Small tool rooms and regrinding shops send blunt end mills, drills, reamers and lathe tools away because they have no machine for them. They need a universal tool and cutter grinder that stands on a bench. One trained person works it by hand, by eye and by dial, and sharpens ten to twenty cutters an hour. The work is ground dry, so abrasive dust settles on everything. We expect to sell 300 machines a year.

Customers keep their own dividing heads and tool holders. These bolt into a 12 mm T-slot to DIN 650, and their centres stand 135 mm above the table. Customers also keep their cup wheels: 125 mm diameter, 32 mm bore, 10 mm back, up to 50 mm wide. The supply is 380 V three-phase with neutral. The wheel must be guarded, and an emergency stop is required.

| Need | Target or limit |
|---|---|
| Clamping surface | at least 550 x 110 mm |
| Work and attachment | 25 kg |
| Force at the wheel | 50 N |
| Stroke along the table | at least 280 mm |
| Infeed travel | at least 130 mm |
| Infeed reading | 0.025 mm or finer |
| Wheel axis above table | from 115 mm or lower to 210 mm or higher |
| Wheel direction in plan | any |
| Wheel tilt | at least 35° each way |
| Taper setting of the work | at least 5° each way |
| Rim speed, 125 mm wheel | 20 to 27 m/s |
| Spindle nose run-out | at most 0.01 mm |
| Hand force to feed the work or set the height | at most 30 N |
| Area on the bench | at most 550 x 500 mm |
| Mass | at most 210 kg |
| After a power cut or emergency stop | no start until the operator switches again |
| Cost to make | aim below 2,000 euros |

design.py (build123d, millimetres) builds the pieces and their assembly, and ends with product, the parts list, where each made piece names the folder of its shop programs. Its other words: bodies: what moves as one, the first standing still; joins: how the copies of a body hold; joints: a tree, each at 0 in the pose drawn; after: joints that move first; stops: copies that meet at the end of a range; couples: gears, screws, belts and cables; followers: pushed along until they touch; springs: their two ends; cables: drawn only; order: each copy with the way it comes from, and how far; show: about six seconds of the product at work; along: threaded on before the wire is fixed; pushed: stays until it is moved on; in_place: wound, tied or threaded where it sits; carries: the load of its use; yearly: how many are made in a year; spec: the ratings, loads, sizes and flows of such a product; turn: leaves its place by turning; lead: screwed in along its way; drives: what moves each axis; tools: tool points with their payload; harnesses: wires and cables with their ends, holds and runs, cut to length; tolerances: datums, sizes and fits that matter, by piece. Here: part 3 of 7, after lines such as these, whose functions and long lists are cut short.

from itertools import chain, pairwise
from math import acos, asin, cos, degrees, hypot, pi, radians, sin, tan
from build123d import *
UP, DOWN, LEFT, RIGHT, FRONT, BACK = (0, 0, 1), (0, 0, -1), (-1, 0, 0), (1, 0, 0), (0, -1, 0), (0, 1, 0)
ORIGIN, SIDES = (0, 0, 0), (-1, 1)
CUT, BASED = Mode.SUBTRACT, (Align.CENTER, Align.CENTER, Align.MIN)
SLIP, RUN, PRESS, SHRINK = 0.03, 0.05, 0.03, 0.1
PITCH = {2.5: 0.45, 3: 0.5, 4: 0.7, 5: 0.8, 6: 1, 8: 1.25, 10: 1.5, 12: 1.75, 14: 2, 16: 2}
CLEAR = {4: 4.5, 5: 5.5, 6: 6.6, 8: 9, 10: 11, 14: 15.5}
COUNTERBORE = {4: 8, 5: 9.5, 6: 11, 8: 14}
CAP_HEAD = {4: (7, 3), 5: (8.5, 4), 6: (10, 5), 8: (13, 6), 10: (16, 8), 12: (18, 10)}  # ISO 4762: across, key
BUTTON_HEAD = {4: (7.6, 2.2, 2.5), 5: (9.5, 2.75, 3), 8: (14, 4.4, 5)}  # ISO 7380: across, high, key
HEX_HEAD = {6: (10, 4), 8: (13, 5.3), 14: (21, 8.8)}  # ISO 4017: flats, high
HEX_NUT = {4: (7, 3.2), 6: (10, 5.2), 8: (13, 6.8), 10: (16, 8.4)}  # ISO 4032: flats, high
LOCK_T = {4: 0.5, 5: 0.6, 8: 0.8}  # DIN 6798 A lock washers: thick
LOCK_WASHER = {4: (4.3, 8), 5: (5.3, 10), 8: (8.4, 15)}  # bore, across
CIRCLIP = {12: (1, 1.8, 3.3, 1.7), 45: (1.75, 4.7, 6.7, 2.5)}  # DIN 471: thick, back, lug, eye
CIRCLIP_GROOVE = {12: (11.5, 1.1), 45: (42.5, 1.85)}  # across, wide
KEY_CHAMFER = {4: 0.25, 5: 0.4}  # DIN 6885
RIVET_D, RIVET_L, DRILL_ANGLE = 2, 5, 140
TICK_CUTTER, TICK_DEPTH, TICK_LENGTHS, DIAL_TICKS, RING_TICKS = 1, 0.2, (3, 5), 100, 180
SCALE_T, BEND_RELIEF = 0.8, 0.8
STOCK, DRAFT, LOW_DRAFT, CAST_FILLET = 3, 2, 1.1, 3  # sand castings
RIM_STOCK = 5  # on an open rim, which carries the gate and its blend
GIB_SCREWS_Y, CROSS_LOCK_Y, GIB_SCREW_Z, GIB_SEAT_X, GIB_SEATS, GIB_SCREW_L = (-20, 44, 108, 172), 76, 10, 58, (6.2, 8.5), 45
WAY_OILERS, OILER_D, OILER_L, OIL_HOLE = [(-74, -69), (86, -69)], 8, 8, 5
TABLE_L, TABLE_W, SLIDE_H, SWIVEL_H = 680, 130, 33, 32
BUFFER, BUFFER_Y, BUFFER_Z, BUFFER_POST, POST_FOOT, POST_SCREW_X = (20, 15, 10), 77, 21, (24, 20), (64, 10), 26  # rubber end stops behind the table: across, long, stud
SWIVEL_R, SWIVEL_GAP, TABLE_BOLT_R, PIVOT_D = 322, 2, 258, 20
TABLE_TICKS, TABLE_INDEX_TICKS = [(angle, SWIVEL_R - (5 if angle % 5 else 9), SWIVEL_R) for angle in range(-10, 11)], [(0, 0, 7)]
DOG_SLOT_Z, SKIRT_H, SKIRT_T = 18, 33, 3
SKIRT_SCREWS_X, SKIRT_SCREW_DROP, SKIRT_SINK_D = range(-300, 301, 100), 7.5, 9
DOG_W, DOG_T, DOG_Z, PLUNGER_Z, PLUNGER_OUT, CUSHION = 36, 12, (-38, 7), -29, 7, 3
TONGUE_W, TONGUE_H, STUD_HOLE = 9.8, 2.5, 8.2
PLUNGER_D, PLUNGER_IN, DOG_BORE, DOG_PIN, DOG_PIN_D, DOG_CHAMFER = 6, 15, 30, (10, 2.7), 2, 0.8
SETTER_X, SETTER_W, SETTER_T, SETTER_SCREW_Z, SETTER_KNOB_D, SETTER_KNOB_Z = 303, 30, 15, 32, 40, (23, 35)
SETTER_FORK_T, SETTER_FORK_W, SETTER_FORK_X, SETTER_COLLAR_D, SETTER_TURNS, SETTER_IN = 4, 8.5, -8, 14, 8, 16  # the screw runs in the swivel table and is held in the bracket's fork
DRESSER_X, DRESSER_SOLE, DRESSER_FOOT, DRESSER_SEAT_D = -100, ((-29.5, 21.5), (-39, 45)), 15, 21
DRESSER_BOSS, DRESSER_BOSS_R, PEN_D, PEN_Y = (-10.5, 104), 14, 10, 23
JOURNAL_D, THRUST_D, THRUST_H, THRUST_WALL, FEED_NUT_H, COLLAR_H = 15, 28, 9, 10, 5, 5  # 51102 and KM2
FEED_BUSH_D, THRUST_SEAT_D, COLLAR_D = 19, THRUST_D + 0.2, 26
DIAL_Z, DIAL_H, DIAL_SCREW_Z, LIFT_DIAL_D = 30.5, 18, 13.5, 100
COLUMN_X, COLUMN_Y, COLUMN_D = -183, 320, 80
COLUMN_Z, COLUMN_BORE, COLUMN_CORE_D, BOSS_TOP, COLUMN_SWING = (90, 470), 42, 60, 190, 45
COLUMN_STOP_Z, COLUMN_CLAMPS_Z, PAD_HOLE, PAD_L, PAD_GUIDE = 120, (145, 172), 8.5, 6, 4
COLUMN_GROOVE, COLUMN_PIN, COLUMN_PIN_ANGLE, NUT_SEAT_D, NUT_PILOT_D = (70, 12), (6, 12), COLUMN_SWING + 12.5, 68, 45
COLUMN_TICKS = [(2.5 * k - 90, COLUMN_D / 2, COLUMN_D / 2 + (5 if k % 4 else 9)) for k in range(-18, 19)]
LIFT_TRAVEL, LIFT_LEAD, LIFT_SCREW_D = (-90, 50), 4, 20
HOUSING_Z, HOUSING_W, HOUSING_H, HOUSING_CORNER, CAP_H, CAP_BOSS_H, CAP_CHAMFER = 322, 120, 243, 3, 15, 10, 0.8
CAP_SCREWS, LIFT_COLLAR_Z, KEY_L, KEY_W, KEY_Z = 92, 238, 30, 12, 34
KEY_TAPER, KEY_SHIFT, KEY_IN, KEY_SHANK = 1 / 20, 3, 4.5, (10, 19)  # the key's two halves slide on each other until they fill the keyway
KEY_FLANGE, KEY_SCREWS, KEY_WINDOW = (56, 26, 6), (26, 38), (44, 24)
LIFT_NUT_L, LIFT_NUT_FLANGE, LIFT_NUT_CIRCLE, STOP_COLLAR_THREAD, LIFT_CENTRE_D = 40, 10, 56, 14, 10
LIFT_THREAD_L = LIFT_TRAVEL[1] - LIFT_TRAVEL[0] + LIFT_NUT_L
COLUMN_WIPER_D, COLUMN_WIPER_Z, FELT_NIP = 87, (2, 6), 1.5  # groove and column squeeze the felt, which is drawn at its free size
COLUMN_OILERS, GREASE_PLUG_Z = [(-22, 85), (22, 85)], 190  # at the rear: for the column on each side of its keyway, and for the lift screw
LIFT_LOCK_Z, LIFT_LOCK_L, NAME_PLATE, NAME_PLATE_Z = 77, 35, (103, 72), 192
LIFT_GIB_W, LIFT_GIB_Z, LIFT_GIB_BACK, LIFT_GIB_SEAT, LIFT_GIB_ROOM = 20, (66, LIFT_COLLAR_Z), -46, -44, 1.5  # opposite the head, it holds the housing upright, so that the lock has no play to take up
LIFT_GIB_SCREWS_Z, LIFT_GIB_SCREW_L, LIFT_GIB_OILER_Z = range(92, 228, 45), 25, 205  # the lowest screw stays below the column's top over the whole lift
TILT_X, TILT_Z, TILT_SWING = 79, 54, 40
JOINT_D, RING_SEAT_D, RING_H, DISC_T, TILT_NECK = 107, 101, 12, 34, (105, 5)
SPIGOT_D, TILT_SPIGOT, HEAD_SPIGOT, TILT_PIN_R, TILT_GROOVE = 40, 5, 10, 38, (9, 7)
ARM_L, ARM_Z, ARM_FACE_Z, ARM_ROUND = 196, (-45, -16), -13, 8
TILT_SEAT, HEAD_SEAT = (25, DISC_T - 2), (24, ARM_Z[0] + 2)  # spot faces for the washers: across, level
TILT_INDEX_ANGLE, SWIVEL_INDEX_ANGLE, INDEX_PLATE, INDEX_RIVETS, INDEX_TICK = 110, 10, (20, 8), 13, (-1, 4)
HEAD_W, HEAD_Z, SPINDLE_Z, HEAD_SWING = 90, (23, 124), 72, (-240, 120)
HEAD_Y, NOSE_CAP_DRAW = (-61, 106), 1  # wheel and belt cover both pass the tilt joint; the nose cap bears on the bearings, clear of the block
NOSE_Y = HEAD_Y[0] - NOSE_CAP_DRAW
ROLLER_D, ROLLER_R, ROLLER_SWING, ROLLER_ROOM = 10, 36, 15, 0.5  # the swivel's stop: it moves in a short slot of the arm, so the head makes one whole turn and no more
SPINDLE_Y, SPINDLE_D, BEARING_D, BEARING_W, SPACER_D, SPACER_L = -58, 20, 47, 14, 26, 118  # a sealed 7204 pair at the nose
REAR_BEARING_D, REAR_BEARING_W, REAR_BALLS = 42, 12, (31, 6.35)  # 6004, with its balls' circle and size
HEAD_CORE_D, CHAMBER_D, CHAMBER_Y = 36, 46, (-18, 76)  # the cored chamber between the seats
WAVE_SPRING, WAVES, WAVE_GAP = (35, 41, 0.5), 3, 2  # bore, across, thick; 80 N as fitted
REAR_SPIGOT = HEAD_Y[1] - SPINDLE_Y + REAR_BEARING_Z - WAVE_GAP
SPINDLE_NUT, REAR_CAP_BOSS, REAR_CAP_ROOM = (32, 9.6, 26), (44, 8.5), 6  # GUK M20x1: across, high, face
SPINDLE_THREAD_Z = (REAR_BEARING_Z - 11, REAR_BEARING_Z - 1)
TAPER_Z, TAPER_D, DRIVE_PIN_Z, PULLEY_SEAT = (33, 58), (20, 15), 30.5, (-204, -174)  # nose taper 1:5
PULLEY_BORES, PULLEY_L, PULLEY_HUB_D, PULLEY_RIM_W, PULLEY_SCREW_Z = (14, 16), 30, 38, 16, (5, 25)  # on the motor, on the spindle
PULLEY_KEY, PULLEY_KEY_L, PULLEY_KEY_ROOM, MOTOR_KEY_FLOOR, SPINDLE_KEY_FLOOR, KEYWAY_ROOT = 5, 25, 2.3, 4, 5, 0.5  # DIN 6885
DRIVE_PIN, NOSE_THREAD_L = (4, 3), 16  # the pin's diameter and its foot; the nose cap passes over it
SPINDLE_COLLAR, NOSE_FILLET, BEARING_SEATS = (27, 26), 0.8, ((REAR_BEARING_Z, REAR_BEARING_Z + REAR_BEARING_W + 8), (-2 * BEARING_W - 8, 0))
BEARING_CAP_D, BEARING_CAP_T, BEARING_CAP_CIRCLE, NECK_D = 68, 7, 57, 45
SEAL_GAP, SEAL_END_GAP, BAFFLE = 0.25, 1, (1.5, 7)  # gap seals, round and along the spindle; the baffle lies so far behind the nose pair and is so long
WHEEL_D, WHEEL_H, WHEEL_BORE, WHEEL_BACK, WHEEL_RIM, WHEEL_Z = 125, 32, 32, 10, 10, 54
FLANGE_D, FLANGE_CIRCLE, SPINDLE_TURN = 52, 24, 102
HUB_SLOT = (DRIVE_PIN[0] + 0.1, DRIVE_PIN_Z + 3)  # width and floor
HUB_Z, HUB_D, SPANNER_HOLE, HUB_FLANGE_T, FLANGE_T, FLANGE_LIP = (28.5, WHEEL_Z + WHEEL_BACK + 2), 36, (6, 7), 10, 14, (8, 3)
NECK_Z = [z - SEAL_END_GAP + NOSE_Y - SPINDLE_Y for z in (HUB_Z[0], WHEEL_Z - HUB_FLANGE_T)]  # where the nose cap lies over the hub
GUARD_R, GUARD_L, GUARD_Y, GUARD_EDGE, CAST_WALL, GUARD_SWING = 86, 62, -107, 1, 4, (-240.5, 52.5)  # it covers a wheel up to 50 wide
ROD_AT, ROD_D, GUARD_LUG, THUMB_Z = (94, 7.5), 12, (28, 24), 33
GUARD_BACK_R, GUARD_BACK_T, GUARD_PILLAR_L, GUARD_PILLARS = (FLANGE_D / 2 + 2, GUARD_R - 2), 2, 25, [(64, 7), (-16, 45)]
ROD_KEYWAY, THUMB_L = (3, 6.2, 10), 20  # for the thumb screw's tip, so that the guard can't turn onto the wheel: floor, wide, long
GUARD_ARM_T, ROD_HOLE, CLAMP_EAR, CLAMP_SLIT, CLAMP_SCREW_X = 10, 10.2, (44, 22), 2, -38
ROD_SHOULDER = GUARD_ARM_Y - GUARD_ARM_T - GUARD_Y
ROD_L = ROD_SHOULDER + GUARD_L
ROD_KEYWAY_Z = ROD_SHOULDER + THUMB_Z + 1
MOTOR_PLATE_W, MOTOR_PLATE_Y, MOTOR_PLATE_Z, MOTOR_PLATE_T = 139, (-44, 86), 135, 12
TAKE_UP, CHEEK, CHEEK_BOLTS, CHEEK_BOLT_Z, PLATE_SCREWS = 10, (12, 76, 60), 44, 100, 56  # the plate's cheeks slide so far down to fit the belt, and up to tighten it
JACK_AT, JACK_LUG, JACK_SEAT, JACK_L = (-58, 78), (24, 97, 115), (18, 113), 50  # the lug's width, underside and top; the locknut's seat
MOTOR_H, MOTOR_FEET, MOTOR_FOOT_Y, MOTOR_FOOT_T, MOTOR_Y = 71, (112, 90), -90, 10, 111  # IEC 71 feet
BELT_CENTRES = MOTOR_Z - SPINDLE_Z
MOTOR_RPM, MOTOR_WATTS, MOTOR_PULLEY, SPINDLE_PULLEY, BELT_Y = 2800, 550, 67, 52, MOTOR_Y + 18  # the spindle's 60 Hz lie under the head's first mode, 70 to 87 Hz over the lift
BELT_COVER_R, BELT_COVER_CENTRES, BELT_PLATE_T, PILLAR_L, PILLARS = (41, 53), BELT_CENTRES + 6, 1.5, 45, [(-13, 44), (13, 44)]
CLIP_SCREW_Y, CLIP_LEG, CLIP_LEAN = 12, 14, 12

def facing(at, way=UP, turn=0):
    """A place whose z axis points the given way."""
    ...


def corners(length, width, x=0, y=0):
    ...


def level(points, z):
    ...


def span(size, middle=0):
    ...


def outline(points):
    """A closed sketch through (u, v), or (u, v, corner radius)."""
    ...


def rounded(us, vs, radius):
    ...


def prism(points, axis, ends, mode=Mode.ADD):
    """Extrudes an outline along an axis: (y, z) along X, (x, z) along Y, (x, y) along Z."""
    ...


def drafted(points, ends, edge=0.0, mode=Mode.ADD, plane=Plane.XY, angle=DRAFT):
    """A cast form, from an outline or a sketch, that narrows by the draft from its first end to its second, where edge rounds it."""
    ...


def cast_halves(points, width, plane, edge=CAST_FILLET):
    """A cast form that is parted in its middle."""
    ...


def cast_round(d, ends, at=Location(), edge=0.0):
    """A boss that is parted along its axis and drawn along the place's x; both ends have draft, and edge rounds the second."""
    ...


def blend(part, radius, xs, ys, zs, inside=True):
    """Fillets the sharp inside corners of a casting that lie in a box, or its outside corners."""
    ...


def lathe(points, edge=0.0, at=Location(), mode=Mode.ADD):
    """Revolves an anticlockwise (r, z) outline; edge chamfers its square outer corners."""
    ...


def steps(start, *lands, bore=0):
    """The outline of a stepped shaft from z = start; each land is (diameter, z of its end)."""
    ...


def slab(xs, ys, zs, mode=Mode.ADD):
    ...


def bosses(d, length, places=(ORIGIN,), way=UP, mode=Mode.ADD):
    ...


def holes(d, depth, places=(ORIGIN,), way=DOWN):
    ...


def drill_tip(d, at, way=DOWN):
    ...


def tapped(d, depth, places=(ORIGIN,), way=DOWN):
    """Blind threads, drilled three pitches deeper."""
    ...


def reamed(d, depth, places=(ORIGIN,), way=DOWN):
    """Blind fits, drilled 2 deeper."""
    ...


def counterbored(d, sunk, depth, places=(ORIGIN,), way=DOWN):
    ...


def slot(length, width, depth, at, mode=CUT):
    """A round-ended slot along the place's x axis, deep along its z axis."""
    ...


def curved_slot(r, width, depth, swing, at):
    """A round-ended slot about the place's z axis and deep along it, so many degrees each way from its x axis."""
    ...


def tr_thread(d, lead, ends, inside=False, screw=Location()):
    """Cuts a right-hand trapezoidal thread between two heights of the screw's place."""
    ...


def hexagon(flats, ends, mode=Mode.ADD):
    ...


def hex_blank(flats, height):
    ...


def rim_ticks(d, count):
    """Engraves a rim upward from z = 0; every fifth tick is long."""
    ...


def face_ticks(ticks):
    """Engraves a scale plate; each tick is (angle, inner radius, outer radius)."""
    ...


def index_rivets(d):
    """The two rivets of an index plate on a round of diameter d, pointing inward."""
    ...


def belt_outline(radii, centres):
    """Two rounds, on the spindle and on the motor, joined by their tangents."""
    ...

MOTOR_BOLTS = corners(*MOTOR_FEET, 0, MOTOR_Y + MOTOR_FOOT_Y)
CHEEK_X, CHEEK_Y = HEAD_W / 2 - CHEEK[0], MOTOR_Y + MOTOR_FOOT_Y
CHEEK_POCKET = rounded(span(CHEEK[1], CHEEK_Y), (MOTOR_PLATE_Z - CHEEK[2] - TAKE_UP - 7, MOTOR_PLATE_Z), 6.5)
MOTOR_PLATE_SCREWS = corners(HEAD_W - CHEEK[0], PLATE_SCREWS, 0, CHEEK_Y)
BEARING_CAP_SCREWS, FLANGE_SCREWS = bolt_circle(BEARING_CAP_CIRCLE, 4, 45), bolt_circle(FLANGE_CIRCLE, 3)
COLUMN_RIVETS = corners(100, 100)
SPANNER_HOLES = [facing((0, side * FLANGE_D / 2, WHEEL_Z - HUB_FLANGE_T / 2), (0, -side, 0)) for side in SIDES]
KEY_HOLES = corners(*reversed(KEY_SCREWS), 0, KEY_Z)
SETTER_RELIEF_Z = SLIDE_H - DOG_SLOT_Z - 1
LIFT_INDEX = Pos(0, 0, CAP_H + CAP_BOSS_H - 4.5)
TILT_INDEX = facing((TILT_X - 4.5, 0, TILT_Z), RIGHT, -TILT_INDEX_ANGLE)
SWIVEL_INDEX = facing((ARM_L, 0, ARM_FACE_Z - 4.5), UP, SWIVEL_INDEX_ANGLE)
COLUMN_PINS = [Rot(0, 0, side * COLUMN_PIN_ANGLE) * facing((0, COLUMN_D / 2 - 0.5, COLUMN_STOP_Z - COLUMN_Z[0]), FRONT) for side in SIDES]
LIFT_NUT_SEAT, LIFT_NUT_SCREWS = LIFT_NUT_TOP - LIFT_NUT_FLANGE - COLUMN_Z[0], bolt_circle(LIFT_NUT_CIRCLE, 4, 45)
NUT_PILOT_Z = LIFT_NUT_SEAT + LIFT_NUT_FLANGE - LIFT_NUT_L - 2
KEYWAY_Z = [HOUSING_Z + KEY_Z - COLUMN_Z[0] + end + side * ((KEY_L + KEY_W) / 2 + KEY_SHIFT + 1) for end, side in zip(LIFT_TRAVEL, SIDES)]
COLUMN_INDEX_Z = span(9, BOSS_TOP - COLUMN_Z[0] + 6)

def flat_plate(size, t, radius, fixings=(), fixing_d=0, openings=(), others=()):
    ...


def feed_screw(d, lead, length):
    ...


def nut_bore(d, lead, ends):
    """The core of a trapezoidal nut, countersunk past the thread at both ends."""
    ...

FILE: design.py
def make_skirt():
    with BuildPart() as skirt:
        slab(span(TABLE_L), (-SKIRT_H, 0), (-SKIRT_T, 0))
        with Locations(*[(x, -SKIRT_SCREW_DROP) for x in SKIRT_SCREWS_X]):
            CounterSinkHole(CLEAR[4] / 2, SKIRT_SINK_D / 2, counter_sink_angle=90)
    return skirt.part


def make_table_scale():  # its origin is the table's pivot
    with BuildPart() as scale_plate:
        lathe(steps(0, (2 * SWIVEL_R, SCALE_T), bore=2 * SWIVEL_R - 36))
        slab((0, SWIVEL_R), span(TABLE_W - 8), (0, SCALE_T), Mode.INTERSECT)
        face_ticks(TABLE_TICKS)
    return scale_plate.part


def make_table_index():
    with BuildPart() as plate:
        slab((0, 10), span(18), (0, SCALE_T))
        face_ticks(TABLE_INDEX_TICKS)
    return plate.part


def make_left_dog():
    mouth = (DOG_W / 2, -DOG_T / 2, PLUNGER_Z)
    with BuildPart() as dog:
        slab(span(DOG_W), (-DOG_T, 0), DOG_Z)
        chamfer(dog.edges().group_by(Axis.Y)[0], DOG_CHAMFER)
        slab(span(DOG_W), (0, TONGUE_H), span(TONGUE_W))  # tongue in the slot
        holes(STUD_HOLE, DOG_T + 3, [(0, -DOG_T, 0)], BACK)
        with Locations(facing(mouth, RIGHT)):
            CounterSinkHole(PLUNGER_D / 2, PLUNGER_D / 2 + 0.5, PLUNGER_IN, 90)
        reamed(PLUNGER_D, DOG_BORE - 2, [mouth], LEFT)
        holes(DOG_PIN_D, 10, [(DOG_W / 2 - DOG_PIN[0], 0, PLUNGER_Z + DOG_PIN[1])], FRONT)
    return dog.part


def make_right_dog():
    with BuildPart() as dog:
        mirror(make_left_dog(), Plane.YZ)
    return dog.part


def make_plunger():
    neck = -DOG_PIN[0] - 1
    with BuildPart() as plunger:
        lathe(steps(-PLUNGER_IN, (PLUNGER_D - RUN, neck), (3.2, neck + 2 + CUSHION + 0.5), (PLUNGER_D - RUN, CUSHION), (10, PLUNGER_OUT)))
        chamfer(plunger.edges().filter_by(GeomType.CIRCLE).sort_by(Axis.Z)[0], 0.4)
        fillet(plunger.edges().filter_by(GeomType.CIRCLE).sort_by(Axis.Z)[-1], 2)
    return plunger.part


def setter_blank():
    with BuildPart() as blank:
        prism(rounded(span(SETTER_W), (-12, SETTER_SCREW_Z + 11), 2), "Y", (-SETTER_T, 0))
    return blank.part


def make_setter_bracket():
    with BuildPart() as bracket:
        add(setter_blank())
        slab(span(SETTER_W), (0, TONGUE_H), span(TONGUE_W))  # tongue in the slot
        holes(STUD_HOLE, SETTER_T + 3, [(0, -SETTER_T, 0)], BACK)

        # The fork stands off the swivel table, and is open to the left so that it slides off the screw for a large swing
        slab(span(SETTER_W), (SETTER_FORK_T - SETTER_T, 0), (SETTER_RELIEF_Z, 2 * SETTER_SCREW_Z), CUT)
        slot(SETTER_W, SETTER_FORK_W, SETTER_FORK_T, facing((SETTER_FORK_X, -SETTER_T, SETTER_SCREW_Z), BACK))
    return bracket.part


def make_setter_screw():  # M8x1; its origin lies in the table's front face
    with BuildPart() as screw:
        lathe(steps(-SETTER_IN, (8, SETTER_TURNS - 2), (6.4, SETTER_TURNS), (SETTER_COLLAR_D, SETTER_T - SETTER_FORK_T - 0.3), (7.5, SETTER_T + 0.1),
                    (SETTER_COLLAR_D, SETTER_KNOB_Z[0]), (SETTER_KNOB_D, SETTER_KNOB_Z[1])), 0.7)
    return screw.part


def dresser_stand_casting():  # parted at its back
    (x, z), r, ((left, right), (front, back)) = DRESSER_BOSS, DRESSER_BOSS_R, DRESSER_SOLE
    sole, foot, forward = -STOCK - 1, DRESSER_FOOT + 1, {"plane": Plane.XZ, "angle": LOW_DRAFT}
    with BuildPart() as casting:
        drafted([(left, sole), (right, sole), (right, foot + 3, 5), (x + r, z), (x - r, z), (left, foot, 5)], (-back, -front), **forward)
        prism([(front, sole), (back, sole), (back, z), (14, z), (front, foot + 1, 3)], "X", (left, right), Mode.INTERSECT)
        hollow = [(left + 8, foot, 5), (right + 10, foot, 5), (right + 10, z + 10, 5), (x - r + 8, z + 10, 5)]
        drafted(hollow, (-front, 10 - back), CAST_FILLET, CUT, **forward)
        lathe([(0, 0), (r + 0.7, 0), (r, back - 11, 1.5), (0, back - 11)], at=facing((x, back, z), FRONT))
        blend(casting.part, 2, (left, right), span(2, back - 10), (foot, z + r))
    return casting.part


def make_dresser_stand():
    (x, z), r, back = DRESSER_BOSS, DRESSER_BOSS_R, DRESSER_SOLE[1][1]
    with BuildPart() as stand:
        add(dresser_stand_casting())
        split(bisect_by=Plane.XY)
        holes(PEN_D, back, [(x, back, z)], FRONT)
        holes(PEN_D, 2 * r + 12, [(x, PEN_Y, z + r + 1)])
        holes(6, r + 1, [(x, PEN_Y, z)], LEFT)
        holes(CLEAR[10], DRESSER_FOOT, way=UP)
        holes(DRESSER_SEAT_D, STOCK, [(0, 0, DRESSER_FOOT)], UP)
    return stand.part


# Column and lift

def column_blank(stock=0.0):
    length, r = COLUMN_Z[1] - COLUMN_Z[0], (COLUMN_D - SLIP) / 2 + stock
    floor, (low, high) = COLUMN_GROOVE[0] / 2, span(COLUMN_GROOVE[1], COLUMN_STOP_Z - COLUMN_Z[0])
    groove = [(r, low), (floor, low), (floor, high), (r, high)]  # for the screw that keeps it in the base
    with BuildPart() as blank:
        lathe([(COLUMN_BORE / 2, 0), (r, 0), *groove, (r, length), (NUT_SEAT_D / 2, length), (NUT_SEAT_D / 2, LIFT_NUT_SEAT), (NUT_PILOT_D / 2, LIFT_NUT_SEAT),
               (NUT_PILOT_D / 2, NUT_PILOT_Z), (COLUMN_BORE / 2, NUT_PILOT_Z)], 1)
    return blank.part


def make_column():
    with BuildPart() as column:
        add(column_blank())

        # Screws for the nut, stop pins and keyway at the rear, index line at the front
        tapped(5, 12, level(LIFT_NUT_SCREWS, LIFT_NUT_SEAT))
        holes(*COLUMN_PIN, COLUMN_PINS)
        slot(KEYWAY_Z[1] - KEYWAY_Z[0], KEY_W, 6, facing((0, COLUMN_GROOVE[0] / 2, sum(KEYWAY_Z) / 2), BACK, 90))
        slot(COLUMN_INDEX_Z[1] - COLUMN_INDEX_Z[0] + TICK_CUTTER, TICK_CUTTER, 1, facing((0, TICK_DEPTH - COLUMN_D / 2, sum(COLUMN_INDEX_Z) / 2), FRONT, 90))
    return column.part


def make_column_scale():
    with BuildPart() as plate:
        add(flat_plate((110, 110), SCALE_T, 4, COLUMN_RIVETS, RIVET_D + 0.2, [(0, COLUMN_D + 1)]))
        face_ticks(COLUMN_TICKS)
    return plate.part


def make_pad():
    with BuildPart() as pad:
        lathe(steps(0, (PAD_HOLE - 0.1, PAD_L)), 0.4)
    return pad.part


def lift_gib_groove():  # cored along the bore, and open at the top
    with BuildPart() as groove:
        cast_halves(rounded((LIFT_GIB_BACK - LIFT_GIB_ROOM, 0), (LIFT_GIB_Z[0] - 2, HOUSING_H + 12), 3), LIFT_GIB_W + 2 * LIFT_GIB_ROOM, Plane.XZ, 2)
    return groove.part


def make_lift_housing():
    face = (TILT_X, 0, TILT_Z)
    with BuildPart() as housing:
        prism(rounded(span(HOUSING_W), span(HOUSING_W), HOUSING_CORNER), "Z", (0, HOUSING_H))
        lathe(steps(HOUSING_W / 2 - TILT_X, (TILT_NECK[0], HOUSING_W / 2 + TILT_NECK[1] - TILT_X), (JOINT_D, 0)), at=facing(face, RIGHT))
        holes(COLUMN_D, HOUSING_H, way=UP)
        lathe(steps(COLUMN_WIPER_Z[0], (COLUMN_WIPER_D, COLUMN_WIPER_Z[1])), mode=CUT)
        add(lift_gib_groove(), mode=CUT)
        holes(6, HOUSING_W / 2, [(0, 0, z) for z in LIFT_GIB_SCREWS_Z], LEFT)
        holes(10, HOUSING_W / 2, [(0, 0, LIFT_LOCK_Z)], LEFT)
        holes(RIVET_D, RIVET_L + 1, [TILT_INDEX * place for place in index_rivets(JOINT_D)])

        # Tilt seat, cap screws and the window for the guide key
        holes(SPIGOT_D, 6, [face], LEFT)
        holes(14, TILT_X, [face], LEFT)
        holes(8, 14, [(TILT_X, 0, TILT_Z + TILT_PIN_R)], LEFT)
        tapped(8, 16, level(corners(CAP_SCREWS, CAP_SCREWS), HOUSING_H))
        prism(rounded(span(KEY_WINDOW[1]), span(KEY_WINDOW[0], KEY_Z), 6), "Y", (0, HOUSING_W / 2), CUT)
        tapped(5, 11, [(x, HOUSING_W / 2, z) for x, z in KEY_HOLES], FRONT)

        # Oil ways to the column and its gib, and a port through which a grease gun reaches the screw
        holes(OILER_D, OILER_L, [(x, HOUSING_W / 2, z) for x, z in COLUMN_OILERS], FRONT)
        holes(OIL_HOLE, HOUSING_W / 2, [(x, 0, z) for x, z in COLUMN_OILERS], BACK)
        holes(OILER_D, OILER_L, [(-HOUSING_W / 2, 0, LIFT_GIB_OILER_Z)], RIGHT)
        holes(OIL_HOLE, HOUSING_W / 2, [(0, 0, LIFT_GIB_OILER_Z)], LEFT)
        holes(10, HOUSING_W / 2, [(0, 0, GREASE_PLUG_Z)], BACK)
    return housing.part


def make_lift_gib():  # hollowed to the column; it hangs on its screws' tips, and the lock lever presses on its back
    with BuildPart() as gib:
        slab((LIFT_GIB_BACK, 0), span(LIFT_GIB_W), LIFT_GIB_Z)
        holes(COLUMN_D - SLIP, HOUSING_H, way=UP)
        holes(GIB_SEATS[0], LIFT_GIB_SEAT - LIFT_GIB_BACK, [(LIFT_GIB_SEAT, 0, z) for z in LIFT_GIB_SCREWS_Z], LEFT)
        holes(OIL_HOLE, HOUSING_W / 2, [(0, 0, LIFT_GIB_OILER_Z)], LEFT)
    return gib.part


def make_guide_key():  # one of two like halves, which lie taper to taper
    (length, width, t), (shank_w, shank_l) = KEY_FLANGE, KEY_SHANK
    with BuildPart() as key:
        prism(rounded(span(length), span(2 * width), 3), "Z", (0, t))
        slab(span(KEY_L), span(2 * shank_w), (-shank_l, 0))
        slab(span(KEY_L), span(KEY_W), ((COLUMN_D - HOUSING_W) / 2 - KEY_IN, 0))
        split(bisect_by=Plane(ORIGIN, z_dir=(KEY_TAPER, -1, 0)))
        for x in span(KEY_SCREWS[0]):
            slot(CLEAR[5] + 2 * KEY_SHIFT + 0.5, CLEAR[5] + 0.5, t, Pos(x, -KEY_SCREWS[1] / 2))
    return key.part


def make_lift_cap():
    wall = LIFT_COLLAR_Z + THRUST_H - HOUSING_H
    with BuildPart() as cap:
        prism(rounded(span(HOUSING_W), span(HOUSING_W), HOUSING_CORNER), "Z", (0, CAP_H))
        chamfer(cap.edges().filter_by(Plane.XY), CAP_CHAMFER)
        bosses(LIFT_DIAL_D, CAP_H + CAP_BOSS_H)
        lathe(steps(-3, (COLUMN_D - RUN, 1)), 0.5)  # pilot
        holes(FEED_BUSH_D, CAP_H + CAP_BOSS_H, way=UP)
        holes(THRUST_SEAT_D, CAP_H, [(0, 0, wall)])
        holes(THRUST_SEAT_D, CAP_H, [(0, 0, wall + THRUST_WALL)], UP)
        counterbored(8, 8.5, CAP_H, level(corners(CAP_SCREWS, CAP_SCREWS), CAP_H))
        holes(RIVET_D, RIVET_L + 1, [LIFT_INDEX * place for place in index_rivets(LIFT_DIAL_D)])
    return cap.part


def make_lift_screw():  # Tr20x4
    tip = -COLLAR_H - LIFT_THREAD_L
    with BuildPart() as screw:
        add(feed_screw(LIFT_SCREW_D, LIFT_LEAD, LIFT_THREAD_L))
        tapped(8, STOP_COLLAR_THREAD, [(0, 0, tip)], UP)
        with Locations(facing((0, 0, tip), DOWN)):
            CounterSinkHole(4, LIFT_CENTRE_D / 2, STOP_COLLAR_THREAD, 60)  # DIN 332 D centre hole
    return screw.part


def lift_nut_blank():
    with BuildPart() as blank:
        lathe(steps(-LIFT_NUT_L, (NUT_PILOT_D - RUN, -LIFT_NUT_FLANGE), (66, 0)), 0.5)
        lathe(nut_bore(LIFT_SCREW_D, LIFT_LEAD, (-LIFT_NUT_L, 0)), mode=CUT)
        holes(CLEAR[5], LIFT_NUT_FLANGE, level(LIFT_NUT_SCREWS, 0))
    return blank.part


def make_lift_nut():  # Tr20x4
    screw = LIFT_NUT.inverse() * FEEDS[1]
    with BuildPart() as nut:
        add(lift_nut_blank())
        tr_thread(LIFT_SCREW_D, LIFT_LEAD, (-screw.position.Z - LIFT_NUT_L, -screw.position.Z), True, screw)
    return nut.part


def make_stop_collar():
    return ring(8.5, 30, COLLAR_H, 0.5)


def index_plate(d):
    half, (low, high) = degrees(INDEX_PLATE[0] / d), span(INDEX_PLATE[1])
    with BuildPart() as plate:
        section = Plane.XZ * outline([(d / 2, low), (d / 2 + SCALE_T, low), (d / 2 + SCALE_T, high), (d / 2, high)])
        revolve(Rot(0, 0, -90 - half) * section, Axis.Z, 2 * half)
        holes(RIVET_D + 0.2, 2, index_rivets(d))
        slab(span(0.3), (-d / 2 - 1, -d / 2 - 0.5), INDEX_TICK, CUT)
    return plate.part


def make_lift_index():
    return index_plate(LIFT_DIAL_D)


def make_joint_index():
    return index_plate(JOINT_D)


# Arm and wheel head

def arm_casting():  # parted through both axes
    r, (bottom, top), along, raw_face = JOINT_D / 2, ARM_Z, facing(ORIGIN, RIGHT), ARM_FACE_Z + STOCK
    root, ramp, beyond = DISC_T + 2, ARM_L - r, ARM_L + JOINT_D
    over_beam = [(DISC_T - 1, JOINT_D), (DISC_T - 1, top, ARM_ROUND), (ramp - 10, top, ARM_ROUND), (ramp + 6, raw_face, ARM_ROUND), (beyond, raw_face), (beyond, JOINT_D)]
    underside = [*(Edge.make_circle(r, Plane.YZ.offset(root), *arc) for arc in pairwise((180, 205, 255, 270, 285, 335, 360))),
                 *(Edge.make_line((root, side * r, 0), (root, 0, 1)) for side in SIDES)]
    with BuildPart() as casting:
        cast_round(JOINT_D, (-1, -bottom), facing((ARM_L, 0, 0), DOWN, 90), ARM_ROUND)
        split(bisect_by=Plane.YZ.offset(ARM_L))

        # The beam grows out of the disc's round underside and flattens toward the swivel
        loft([Face(Wire(underside)), casting.faces().sort_by(Axis.X)[0]], ruled=True)
        cast_round(JOINT_D, (-STOCK - 1, RING_H), along)
        bosses(JOINT_D, root, [along])
        for side in SIDES:
            drafted(over_beam, (side * (r + 1), 0), mode=CUT, plane=Plane.XZ, angle=LOW_DRAFT)
        blend(casting.part, 2, (RING_H, beyond), span(2 * JOINT_D), span(2 * JOINT_D), inside=False)
        cast_round(SPIGOT_D + 2 * STOCK, (-TILT_SPIGOT - STOCK, 0), along)
        blend(casting.part, 2, (-TILT_SPIGOT, 0), span(JOINT_D), span(JOINT_D))
    return casting.part


def joint_face(spigot):
    """What is cut from a cast disc to leave a spigot, the face that swivels and the seat of the scale ring."""
    r, seat, raw = (SPIGOT_D - SLIP) / 2, (RING_SEAT_D + SHRINK) / 2, -spigot - 2 * STOCK
    return [(0, raw), (JOINT_D, raw), (JOINT_D, RING_H), (seat, RING_H), (seat, 0.5), (seat - 0.5, 0), (r, 0), (r, 0.5 - spigot), (r - 0.5, -spigot), (0, -spigot)]


def roller_track(play, depth, swing, at):  # the stop roller's centre goes so many degrees each way in it
    curved_slot(ROLLER_R, ROLLER_D + play, depth, swing - degrees(play / 2 / ROLLER_R), at)


def make_arm():
    swivel = (ARM_L, 0, ARM_FACE_Z)
    with BuildPart() as arm:
        add(arm_casting())
        lathe(joint_face(TILT_SPIGOT), at=facing(ORIGIN, RIGHT), mode=CUT)
        holes(CLEAR[14], DISC_T + TILT_SPIGOT, [(DISC_T, 0, 0)], LEFT)
        holes(TILT_SEAT[0], 10, [(TILT_SEAT[1], 0, 0)], RIGHT)
        slab(span(JOINT_D + 20, ARM_L), span(JOINT_D + 2), (ARM_FACE_Z, 0), CUT)
        holes(SPIGOT_D, HEAD_SPIGOT + 1, [swivel])
        holes(CLEAR[10], ARM_FACE_Z - ARM_Z[0], [swivel])
        holes(HEAD_SEAT[0], STOCK, [(ARM_L, 0, HEAD_SEAT[1])])
        holes(RIVET_D, RIVET_L + 1, [SWIVEL_INDEX * place for place in index_rivets(JOINT_D)])
        curved_slot(TILT_PIN_R, *TILT_GROOVE, TILT_SWING - degrees(0.5 / TILT_PIN_R), facing(ORIGIN, RIGHT, 90))  # for the tilt stop pin
        roller_track(2 * RUN, ROLLER_D / 2, ROLLER_SWING, facing(swivel, DOWN))
    return arm.part


def make_scale_ring():  # a tick every two degrees
    with BuildPart() as band:
        lathe(steps(0, (JOINT_D, RING_H - 0.3), bore=RING_SEAT_D), 0.3)
        rim_ticks(JOINT_D, RING_TICKS)
    return band.part


def spindle_block_form():  # parted through the spindle and the swivel
    with BuildPart() as form:
        cast_halves(rounded((HEAD_Y[0] - STOCK - 1, HEAD_Y[1] + STOCK + 1), (HEAD_Z[0], HEAD_Z[1] + STOCK + 1), 4), HEAD_W, Plane.YZ)
        cast_round(JOINT_D, (-STOCK - 1, HEAD_Z[0] + 6), edge=1)
        cast_round(SPIGOT_D + 2 * STOCK, (-HEAD_SPIGOT - STOCK, 0))
        drafted(rounded(span(JACK_LUG[0], JACK_AT[1]), JACK_LUG[1:], 3), (1 - HEAD_W / 2, JACK_AT[0] - JACK_LUG[0] / 2 + 1), 1.5, plane=Plane.YZ, angle=LOW_DRAFT)
        blend(form.part, 2, span(2 * JOINT_D), HEAD_Y, span(2 * HEAD_Z[1]))
    return form.part


def spindle_chamber():
    (front, rear), neck, r = CHAMBER_Y, HEAD_CORE_D / 2, CHAMBER_D / 2
    with BuildPart() as chamber:
        lathe([(0, HEAD_Y[0]), (neck, HEAD_Y[0]), (neck, front - r + neck, 2), (r, front, 2), (r, rear, 2), (neck, rear + r - neck, 2), (neck, HEAD_Y[1]), (0, HEAD_Y[1])],
              at=facing((0, 0, SPINDLE_Z), BACK))
    return chamber.part

def make_spindle_block():
    front = (0, HEAD_Y[0], SPINDLE_Z)
    with BuildPart() as block:
        add(spindle_block_form())
        slab(span(2 * JOINT_D), HEAD_Y, (-HEAD_SPIGOT, HEAD_Z[1]), Mode.INTERSECT)
        lathe(joint_face(HEAD_SPIGOT), mode=CUT)
        tapped(10, 24, [(0, 0, -HEAD_SPIGOT)], UP)
        roller_track(ROLLER_ROOM, ROLLER_D / 2 + 2 * RUN, (HEAD_SWING[1] - HEAD_SWING[0]) / 2 - ROLLER_SWING, Rot(0, 0, -sum(HEAD_SWING) / 2))

        # Both seats are bored from the front: the nose pair bears on the step between them, the rear bearing floats
        add(spindle_chamber(), mode=CUT)
        holes(BEARING_D, SPINDLE_Y - HEAD_Y[0] + 2 * BEARING_W, [front], BACK)
        holes(REAR_BEARING_D, HEAD_Y[1] - HEAD_Y[0], [front], BACK)
        for y, inward in zip(HEAD_Y, (BACK, FRONT)):
            tapped(4, 11, [(x, y, SPINDLE_Z + z) for x, z in BEARING_CAP_SCREWS], inward)
        tapped(5, 9, [(x, HEAD_Y[1], SPINDLE_Z + z) for x, z in PILLARS], FRONT)

        # Guides for the motor plate's cheeks, and the jack screw under the plate
        for side in SIDES:
            prism(CHEEK_POCKET, "X", sorted((side * CHEEK_X, side * HEAD_W / 2)), CUT)
            tapped(8, 14, [(side * CHEEK_X, y, CHEEK_BOLT_Z) for y in span(CHEEK_BOLTS, CHEEK_Y)], (-side, 0, 0))
        holes(JACK_SEAT[0], STOCK, [(*JACK_AT, JACK_SEAT[1])], UP)
        holes(8, JACK_SEAT[1] - JACK_LUG[1], [(*JACK_AT, JACK_SEAT[1])])
    return block.part


def spindle_blank(stock=0.0):  # stock lies on the seats, the shoulder and the nose, which are ground
    (thread_end, rear_end), (front_start, _), more = *BEARING_SEATS, 2 * stock
    shaft = steps(PULLEY_SEAT[0], (PULLEY_BORES[1] - SLIP + more, PULLEY_SEAT[1]), (18.5, SPINDLE_THREAD_Z[0]), (SPINDLE_D, SPINDLE_THREAD_Z[1]), (18.5, thread_end + 2),
                  (SPINDLE_D + more, rear_end), (19.5, front_start), (SPINDLE_D + more, -stock), SPINDLE_COLLAR, (TAPER_D[0] + more, TAPER_Z[0]))
    *tail, seat_root, collar_rear, collar_front, nose_root, nose, _ = shaft
    with BuildPart() as blank:
        lathe([*tail, (*seat_root, NOSE_FILLET), collar_rear, collar_front, (*nose_root, NOSE_FILLET), nose, (TAPER_D[1] / 2 + stock, TAPER_Z[1]), (0, TAPER_Z[1])], 0.3)
    return blank.part


def make_spindle():
    pin_foot = (DRIVE_PIN[1], 0, DRIVE_PIN_Z)
    with BuildPart() as spindle:
        add(spindle_blank())
        tapped(8, NOSE_THREAD_L, [(0, 0, TAPER_Z[1])])
        drill_tip(round(8 - PITCH[8], 1), (0, 0, TAPER_Z[1] - NOSE_THREAD_L - 3 * PITCH[8]))
        holes(DRIVE_PIN[0], 10, [pin_foot], RIGHT)
        drill_tip(DRIVE_PIN[0], pin_foot, LEFT)
        slot(PULLEY_KEY_L, PULLEY_KEY, 4, Plane((SPINDLE_KEY_FLOOR, 0, sum(PULLEY_SEAT) / 2), x_dir=UP, z_dir=RIGHT).location)  # DIN 6885, 5 x 5
        fillet(spindle.faces().filter_by(Plane.YZ).edges(), KEYWAY_ROOT)
    return spindle.part


def make_bearing_spacer(stock=0.0):  # its baffle runs in the bore behind the nose pair, and shuts off the cored chamber; stock lies on the ends
    gap, length = BAFFLE
    with BuildPart() as spacer:
        lathe(steps(-stock, (SPACER_D, SPACER_L - gap - length), (REAR_BEARING_D - 2 * SEAL_GAP, SPACER_L - gap), (SPACER_D, SPACER_L + stock), bore=SPINDLE_D + RUN), 0.3)
    return spacer.part


def make_nose_cap():  # its neck makes a stepped labyrinth: grooved over the spindle's collar, then over the hub up to its flange
    r, over_hub, t, (groove_d, groove_w) = SPINDLE_COLLAR[0] / 2 + SEAL_GAP, HUB_D / 2 + SEAL_GAP, BEARING_CAP_T, CIRCLIP_GROOVE[NECK_D]
    seat, (step, end) = t + GUARD_ARM_T + 0.1, NECK_Z
    neck = steps(t, (NECK_D, seat), (groove_d, seat + groove_w), (NECK_D, end))[1:-1]
    grooves = [point for z in (16, 10, 4) for point in ((r, z), (r + 1.5, z), (r + 1.5, z - 2), (r, z - 2))]
    with BuildPart() as cap:
        lathe([(19.5, NOSE_Y - SPINDLE_Y), ((BEARING_D - RUN) / 2, NOSE_Y - SPINDLE_Y), ((BEARING_D - RUN) / 2, 0), (BEARING_CAP_D / 2, 0), (BEARING_CAP_D / 2, t),
               *neck, (over_hub, end), (over_hub, step), (r, step), *grooves, (r, -2), (19.5, -2)], 0.3)
        counterbored(4, 4.2, t, level(BEARING_CAP_SCREWS, t))
    return cap.part


def make_rear_cap():  # its spigot backs the wave spring, and its boss houses the locknut
    t, spigot = BEARING_CAP_T, REAR_BEARING_D - RUN
    outside = steps(-REAR_SPIGOT, (spigot, 0), (BEARING_CAP_D, t), REAR_CAP_BOSS)[1:-1]
    with BuildPart() as cap:
        lathe([(17, -REAR_SPIGOT), *outside, (9.5, REAR_CAP_BOSS[1]), (9.5, REAR_CAP_ROOM), (17, REAR_CAP_ROOM)], 0.3)
        counterbored(4, 4.2, t, level(BEARING_CAP_SCREWS, t))
    return cap.part


def taper_r(z):
    return (TAPER_D[0] + (TAPER_D[1] - TAPER_D[0]) * (z - TAPER_Z[0]) / (TAPER_Z[1] - TAPER_Z[0])) / 2


def wheel_hub_blank(stock=0.0):  # stock lies on the taper, the wheel's seat and its face, which are ground
    (rear, front), floor = HUB_Z, TAPER_Z[1] + 2
    outside = steps(rear, (HUB_D, WHEEL_Z - HUB_FLANGE_T), (FLANGE_D, WHEEL_Z + stock), (WHEEL_BORE - SLIP + 2 * stock, front))[1:]
    with BuildPart() as blank:
        lathe([(taper_r(rear) - stock, rear), *outside, (0, floor), (taper_r(floor) - stock, floor)], 0.5)
        holes(CLEAR[8], front - rear, [(0, 0, front)])
    return blank.part


def make_wheel_hub():  # wheel bore 32; drawn where it sits on the spindle; a hook spanner DIN 1810 B in its flange holds the spindle
    with BuildPart() as hub:
        add(wheel_hub_blank())
        slab((0, HUB_D / 2), span(HUB_SLOT[0]), (HUB_Z[0], HUB_SLOT[1]), CUT)
        holes(*SPANNER_HOLE, SPANNER_HOLES)
        tapped(4, 10, level(FLANGE_SCREWS, HUB_Z[1]))
    return hub.part


def make_wheel_flange():  # the hub screw, as it is undone, bears on the lip and draws the hub off the taper
    (key_hole, lip), room = FLANGE_LIP, COUNTERBORE[8] / 2 - 0.25
    with BuildPart() as flange:
        lathe([(WHEEL_BORE / 2, 0), (FLANGE_D / 2, 0), (FLANGE_D / 2, FLANGE_T), (0, FLANGE_T), (0, FLANGE_T - lip), (room, FLANGE_T - lip), (room, 3), (WHEEL_BORE / 2, 3)], 0.5)
        holes(key_hole, lip, [(0, 0, FLANGE_T)])
        chamfer(flange.faces().sort_by(Axis.Z)[-1].inner_wires()[0].edges(), 0.5)
        counterbored(4, 4.5, FLANGE_T, level(FLANGE_SCREWS, FLANGE_T))
    return flange.part


def vee(datum_r, r):
    """Half the width of a Z section at radius r: 8.5 at the datum, 34 degrees."""
    return 4.25 + (r - datum_r) * tan(radians(17))


def pulley(datum, bore, middle, screw_z):  # one set screw bears on the key and one on the shaft, so it stays tight in reverse
    r, hub, (near, far) = datum / 2, PULLEY_HUB_D / 2, span(PULLEY_RIM_W, middle)
    rim, root = r + 2, r - 9
    groove = [(rim, middle - vee(r, rim)), (root, middle - vee(r, root)), (root, middle + vee(r, root)), (rim, middle + vee(r, rim))]
    with BuildPart() as wheel:
        lathe([(bore / 2, 0), (hub, 0), (hub, near), (rim, near), *groove, (rim, far), (hub, far), (hub, PULLEY_L), (bore / 2, PULLEY_L)], 0.3)
        slab((0, bore / 2 + PULLEY_KEY_ROOM), span(PULLEY_KEY), (0, PULLEY_L), CUT)  # DIN 6885, 5 x 5
        holes(5, hub, [facing((0, 0, screw_z), way) for way in (RIGHT, BACK)])
    return wheel.part


def make_motor_pulley():
    return pulley(MOTOR_PULLEY, PULLEY_BORES[0], BELT_Y - MOTOR_Y, PULLEY_SCREW_Z[0])


def make_spindle_pulley():
    return pulley(SPINDLE_PULLEY, PULLEY_BORES[1], BELT_Y - SPINDLE_Y + PULLEY_SEAT[1], PULLEY_SCREW_Z[1])


def make_belt_plate():
    with BuildPart() as plate:
        extrude(belt_outline(BELT_COVER_R, BELT_COVER_CENTRES), BELT_PLATE_T, dir=UP)
        holes(BEARING_CAP_D + 1, BELT_PLATE_T, way=UP)
        slot(44 + 2 * TAKE_UP, 44, BELT_PLATE_T, facing((0, BELT_CENTRES, 0), UP, 90))
        holes(CLEAR[5], BELT_PLATE_T, level(PILLARS, 0), UP)
    return plate.part


def belt_cover_form(inset=0):
    with BuildPart() as form:
        drafted(belt_outline([r - inset for r in BELT_COVER_R], BELT_COVER_CENTRES), (-RIM_STOCK, PILLAR_L + CAST_WALL - inset), CAST_FILLET + CAST_WALL - inset, angle=1.5)
    return form.part


def make_belt_cover():
    with BuildPart() as cover:
        add(belt_cover_form())
        add(belt_cover_form(CAST_WALL), mode=CUT)
        split(bisect_by=Plane.XY)
        holes(CLEAR[5], CAST_WALL, level(PILLARS, PILLAR_L), UP)
    return cover.part


def make_motor_plate():
    with BuildPart() as plate:
        prism(rounded(span(MOTOR_PLATE_W), MOTOR_PLATE_Y, 2), "Z", (0, MOTOR_PLATE_T))
        counterbored(6, 6.5, MOTOR_PLATE_T, level(MOTOR_PLATE_SCREWS, MOTOR_PLATE_T))
        holes(6, MOTOR_PLATE_T, level(MOTOR_BOLTS, MOTOR_PLATE_T))  # IEC 71 feet
        tapped(4, 9, [(-MOTOR_PLATE_W / 2, CLIP_SCREW_Y, MOTOR_PLATE_T / 2)], RIGHT)
    return plate.part


def make_motor_cheek():  # its origin is the middle of its top, on the side that bears on the block
    t, length, height = CHEEK
    with BuildPart() as cheek:
        slab((0, t), span(length - 2 * RUN), (-height, 0))
        chamfer(cheek.edges().filter_by(Axis.X), 1)
        for y in span(CHEEK_BOLTS):
            slot(CLEAR[8] + 2 * TAKE_UP, CLEAR[8], t, facing((0, y, CHEEK_BOLT_Z - MOTOR_PLATE_Z), RIGHT, 90))
        tapped(6, 12, [(t / 2, y, 0) for y in span(PLATE_SCREWS)])
    return cheek.part


def guard_arm_blank():
    x, y = ROD_AT
    with BuildPart() as arm:
        bosses(NECK_D + 16, GUARD_ARM_T)
        prism([(0, -14), (x + 10, y - 9, 8), (x + 10, y + 9, 8), (0, 14)], "Z", (0, GUARD_ARM_T))
        prism(rounded((-CLAMP_EAR[0], 0), span(CLAMP_EAR[1]), 2), "Z", (0, GUARD_ARM_T))
        ear = Vector(GUARD_PILLARS[1])
        slot(ear.length + 16, 16, GUARD_ARM_T, Plane(ear / 2, x_dir=ear, z_dir=UP).location, Mode.ADD)
        fillet([e for e in arm.edges().filter_by(Axis.Z) if abs(hypot(e.center().X, e.center().Y) - NECK_D / 2 - 8) < 0.01], 4.5)
    return arm.part


def make_guard_arm():
    with BuildPart() as arm:
        add(guard_arm_blank())
        holes(NECK_D, GUARD_ARM_T, way=UP)
        holes(ROD_HOLE, GUARD_ARM_T, [(*ROD_AT, 0)], UP)
        holes(5, GUARD_ARM_T, level(GUARD_PILLARS, 0), UP)
        slab((-CLAMP_EAR[0], 0), span(CLAMP_SLIT), (0, GUARD_ARM_T), CUT)
        holes(5, CLAMP_EAR[1] / 2, [(CLAMP_SCREW_X, 0, GUARD_ARM_T / 2)], BACK)
        holes(CLEAR[5], CLAMP_EAR[1] / 2, [(CLAMP_SCREW_X, 0, GUARD_ARM_T / 2)], FRONT)
    return arm.part


def make_guard_rod():  # its shoulder stops the guard just short of the guard's back
    floor, width, length = ROD_KEYWAY
    with BuildPart() as rod:
        lathe(steps(-GUARD_ARM_T - 11, (10, 0), (16, ROD_SHOULDER), (ROD_D - RUN, ROD_L)), 0.5)
        slot(length, width, ROD_D, Plane((floor, 0, ROD_KEYWAY_Z), x_dir=UP, z_dir=RIGHT).location)
    return rod.part


def wheel_guard_form():
    (x, y), r = ROD_AT, GUARD_R + 0.5
    top = y + GUARD_LUG[1] / 2
    with BuildSketch() as rim:
        Circle(r)
        add(outline([(70, y), (x, y), (x + 6, top - 0.7), (70, top + 5)]))
        split(bisect_by=Plane((0, GUARD_EDGE, 0), z_dir=BACK))
        with Locations(ROD_AT):
            SlotOverall(*GUARD_LUG)
        fillet(rim.vertices().filter_by_position(Axis.X, 70, x - 5), 4)
    with BuildPart() as form:
        drafted(rim.sketch, (-RIM_STOCK, GUARD_L), 2.5, angle=LOW_DRAFT)
    return form.part


def wheel_guard_hollow():
    r = GUARD_R - CAST_WALL
    with BuildPart() as hollow:
        lathe([(0, -RIM_STOCK), (r + 0.5, -RIM_STOCK), (r - 1, GUARD_L - CAST_WALL, CAST_FILLET), (0, GUARD_L - CAST_WALL)])
    return hollow.part


def make_wheel_guard():
    with BuildPart() as guard:
        add(wheel_guard_form())
        add(wheel_guard_hollow(), mode=CUT)
        split(bisect_by=Plane.XY)
        holes(ROD_D, GUARD_L, [(*ROD_AT, 0)], UP)
        holes(6, GUARD_LUG[0], [(*ROD_AT, THUMB_Z)], RIGHT)
    return guard.part


def make_guard_back():  # the guard's rear wall; it stays on the guard arm when the hood is drawn off for a change of wheel
    with BuildPart() as back:
        with BuildSketch() as half_ring:
            Circle(GUARD_BACK_R[1])
            Circle(GUARD_BACK_R[0], mode=CUT)
            split(bisect_by=Plane((0, GUARD_EDGE, 0), z_dir=BACK))
            fillet(half_ring.vertices(), 2)
        extrude(amount=GUARD_BACK_T)
        holes(CLEAR[5], GUARD_BACK_T, level(GUARD_PILLARS, 0), UP)
    return back.part


# Standard parts

def ring(bore, d, length, edge=0.0):
    with BuildPart() as part:
        lathe(steps(0, (d, length), bore=bore), edge)
    return part.part


def shank(d, length):
    tip = min(0.12 * d, 0.6)
    return [(0, -length), (d / 2 - tip, -length), (d / 2, tip - length)]


def make_cap_screw(d, length):
    head, key = CAP_HEAD[d]
    with BuildPart() as screw:
        lathe([*shank(d, length), (d / 2, 0), (head / 2, 0), (head / 2, 0.9 * d), (0.45 * head, d), (0, d)])
        hexagon(key, (0.45 * d, d), CUT)
    return screw.part


def make_button_screw(d, length):
    head, high, key = BUTTON_HEAD[d]
    with BuildPart() as screw:
        lathe([*shank(d, length), (d / 2, 0), (head / 2, 0), (head / 2, 0.15 * high), (0.4 * head, 0.7 * high, 0.4 * head), (0.22 * head, high), (0, high)])
        hexagon(key, (0.4 * high, high), CUT)
    return screw.part


def make_knob_screw():  # ISO 7045 M2.5x6
    with BuildPart() as screw:
        lathe([*shank(2.5, 6), (1.25, 0), (2.5, 0), (2.5, 2.1, 1.2), (0, 2.1)])
        for length, width in ((2.8, 0.6), (0.6, 2.8)):
            slab(span(length), span(width), (0.9, 2.1), CUT)
    return screw.part


def make_countersunk_screw(d, length):
    with BuildPart() as screw:
        lathe([*shank(d, length), (d / 2, -0.62 * d), (1.12 * d, 0), (0, 0)])
        hexagon(2.5, (-0.44 * d, 0), CUT)
    return screw.part


def make_set_screw(d, length):
    with BuildPart() as screw:
        lathe([*shank(d, length), (d / 2, 0), (0, 0)])
        hexagon(d / 2, (-0.6 * d, 0), CUT)
    return screw.part


def make_hex_bolt(d, length):
    with BuildPart() as bolt:
        hex_blank(*HEX_HEAD[d])
        lathe([*shank(d, length), (d / 2, 0), (0, 0)])
    return bolt.part


def make_nut(d, size=None):
    flats, high = size or HEX_NUT[d]
    with BuildPart() as nut:
        hex_blank(flats, high)
        holes(d, high, way=UP)
    return nut.part


def make_dome_nut():  # DIN 1587 M10
    with BuildPart() as nut:
        hex_blank(16, 8)
        lathe([(0, 8), (7.6, 8), (7.6, 20, 7.5), (0, 20)])
        holes(10, 12, way=UP)
    return nut.part


def make_locknut(d, outside, high, face):  # DIN 981
    with BuildPart() as nut:
        lathe([(d / 2, 0), (face / 2, 0), (outside / 2, (outside - face) / 2 * tan(radians(30))), (outside / 2, high), (d / 2, high)], 0.4)
        with PolarLocations(outside / 2, 4):
            Box(4, 4, high, align=BASED, mode=CUT)
    return nut.part


def make_spindle_locknut():  # a slotted nut whose rim holds a nylon ring
    outside, high, face = SPINDLE_NUT
    with BuildPart() as nut:
        add(make_locknut(SPINDLE_D, outside, high - 3, face))
        lathe([(SPINDLE_D / 2, high - 4), (face / 2 + 0.5, high - 4), (face / 2 + 0.5, high, 1.5), (SPINDLE_D / 2, high)])
    return nut.part


def make_lock_washer(d):
    return ring(*LOCK_WASHER[d], LOCK_T[d])


def make_rear_bearing_ring(inner):  # the row of balls is drawn as one with the inner ring
    (circle, ball), seal_d = REAR_BALLS, 27.2
    with BuildPart() as part:
        if inner:
            add(ring(SPINDLE_D, seal_d, REAR_BEARING_W, 0.6))
        else:
            add(ring(seal_d + 2 * RUN, REAR_BEARING_D, REAR_BEARING_W, 0.6))
        with Locations((0, 0, REAR_BEARING_W / 2)):
            Torus(circle / 2, ball / 2 + (0 if inner else RUN), mode=Mode.ADD if inner else CUT)
    return part.part


def make_wave_spring():  # drawn a tenth into each face that it presses
    (bore, d, t), count = WAVE_SPRING, 12 * WAVES
    rise = (WAVE_GAP - t) / 2 + 0.1
    section = Plane.XZ * outline([(bore / 2, -t / 2), (d / 2, -t / 2), (d / 2, t / 2), (bore / 2, t / 2)])
    with BuildPart() as wave:
        loft([Rot(0, 0, 360 * k / count) * Pos(0, 0, WAVE_GAP / 2 + rise * sin(2 * pi * WAVES * k / count)) * section for k in range(count // WAVES + 1)])
    with BuildPart() as spring:
        with PolarLocations(0, WAVES):
            add(wave.part)
    return spring.part


def make_circlip(d):
    (t, back, lug, eye), r = CIRCLIP[d], CIRCLIP_GROOVE[d][0] / 2
    with BuildPart() as clip:
        bosses(2 * r + 1.5 * back, t, [(0, -back / 4, 0)])
        prism(rounded(span(5 * eye), (0, r + lug), eye / 2), "Z", (0, t))
        holes(2 * r, t, way=UP)
        slab(span(eye), (0, r + lug), (0, t), CUT)
        holes(eye, t, [(x, r + lug / 2, 0) for x in span(3 * eye)], UP)
    return clip.part


def make_clinch_stud(length):  # M4
    with BuildPart() as stud:
        lathe([(0, 0), (2, 0), (2, length - 0.5), (1.5, length), (0, length)])
    return stud.part


def make_buffer():  # rubber on a steel disc, whose stud points to -z
    d, length, stud = BUFFER
    with BuildPart() as buffer:
        lathe([*shank(6, stud), (3, 0), (d / 2, 0), (d / 2, length, 1), (0, length)])
    return buffer.part


def make_dowel(d, length):
    return ring(0, d, length, d / 10)


def make_drive_rivet():  # its shank points along +z
    with BuildPart() as rivet:
        lathe([(0, -1.3), (1.9, -1.3, 1.2), (1.9, 0), (RIVET_D / 2, 0), (RIVET_D / 2, RIVET_L), (0, RIVET_L)])
    return rivet.part


def make_key(width, length):  # DIN 6885 A: along z, standing on x = 0
    with BuildPart() as key:
        slot(length, width, width, Plane(ORIGIN, x_dir=UP, z_dir=RIGHT).location, Mode.ADD)
        chamfer(key.faces().filter_by(Plane.YZ).edges(), KEY_CHAMFER[width])
    return key.part


def make_t_nut():  # DIN 508, slot 10
    with BuildPart() as nut:
        slab(span(15), span(15), (-6, 0))
        slab(span(15), span(9.6), (0, 6))
        holes(8, 12, [(0, 0, 6)])
    return nut.part


def make_t_bolt(d, head, high, length):  # DIN 787
    with BuildPart() as bolt:
        slab(span(head), span(head), (-high, 0))
        lathe(steps(-1, (d, length)), 0.6)
    return bolt.part
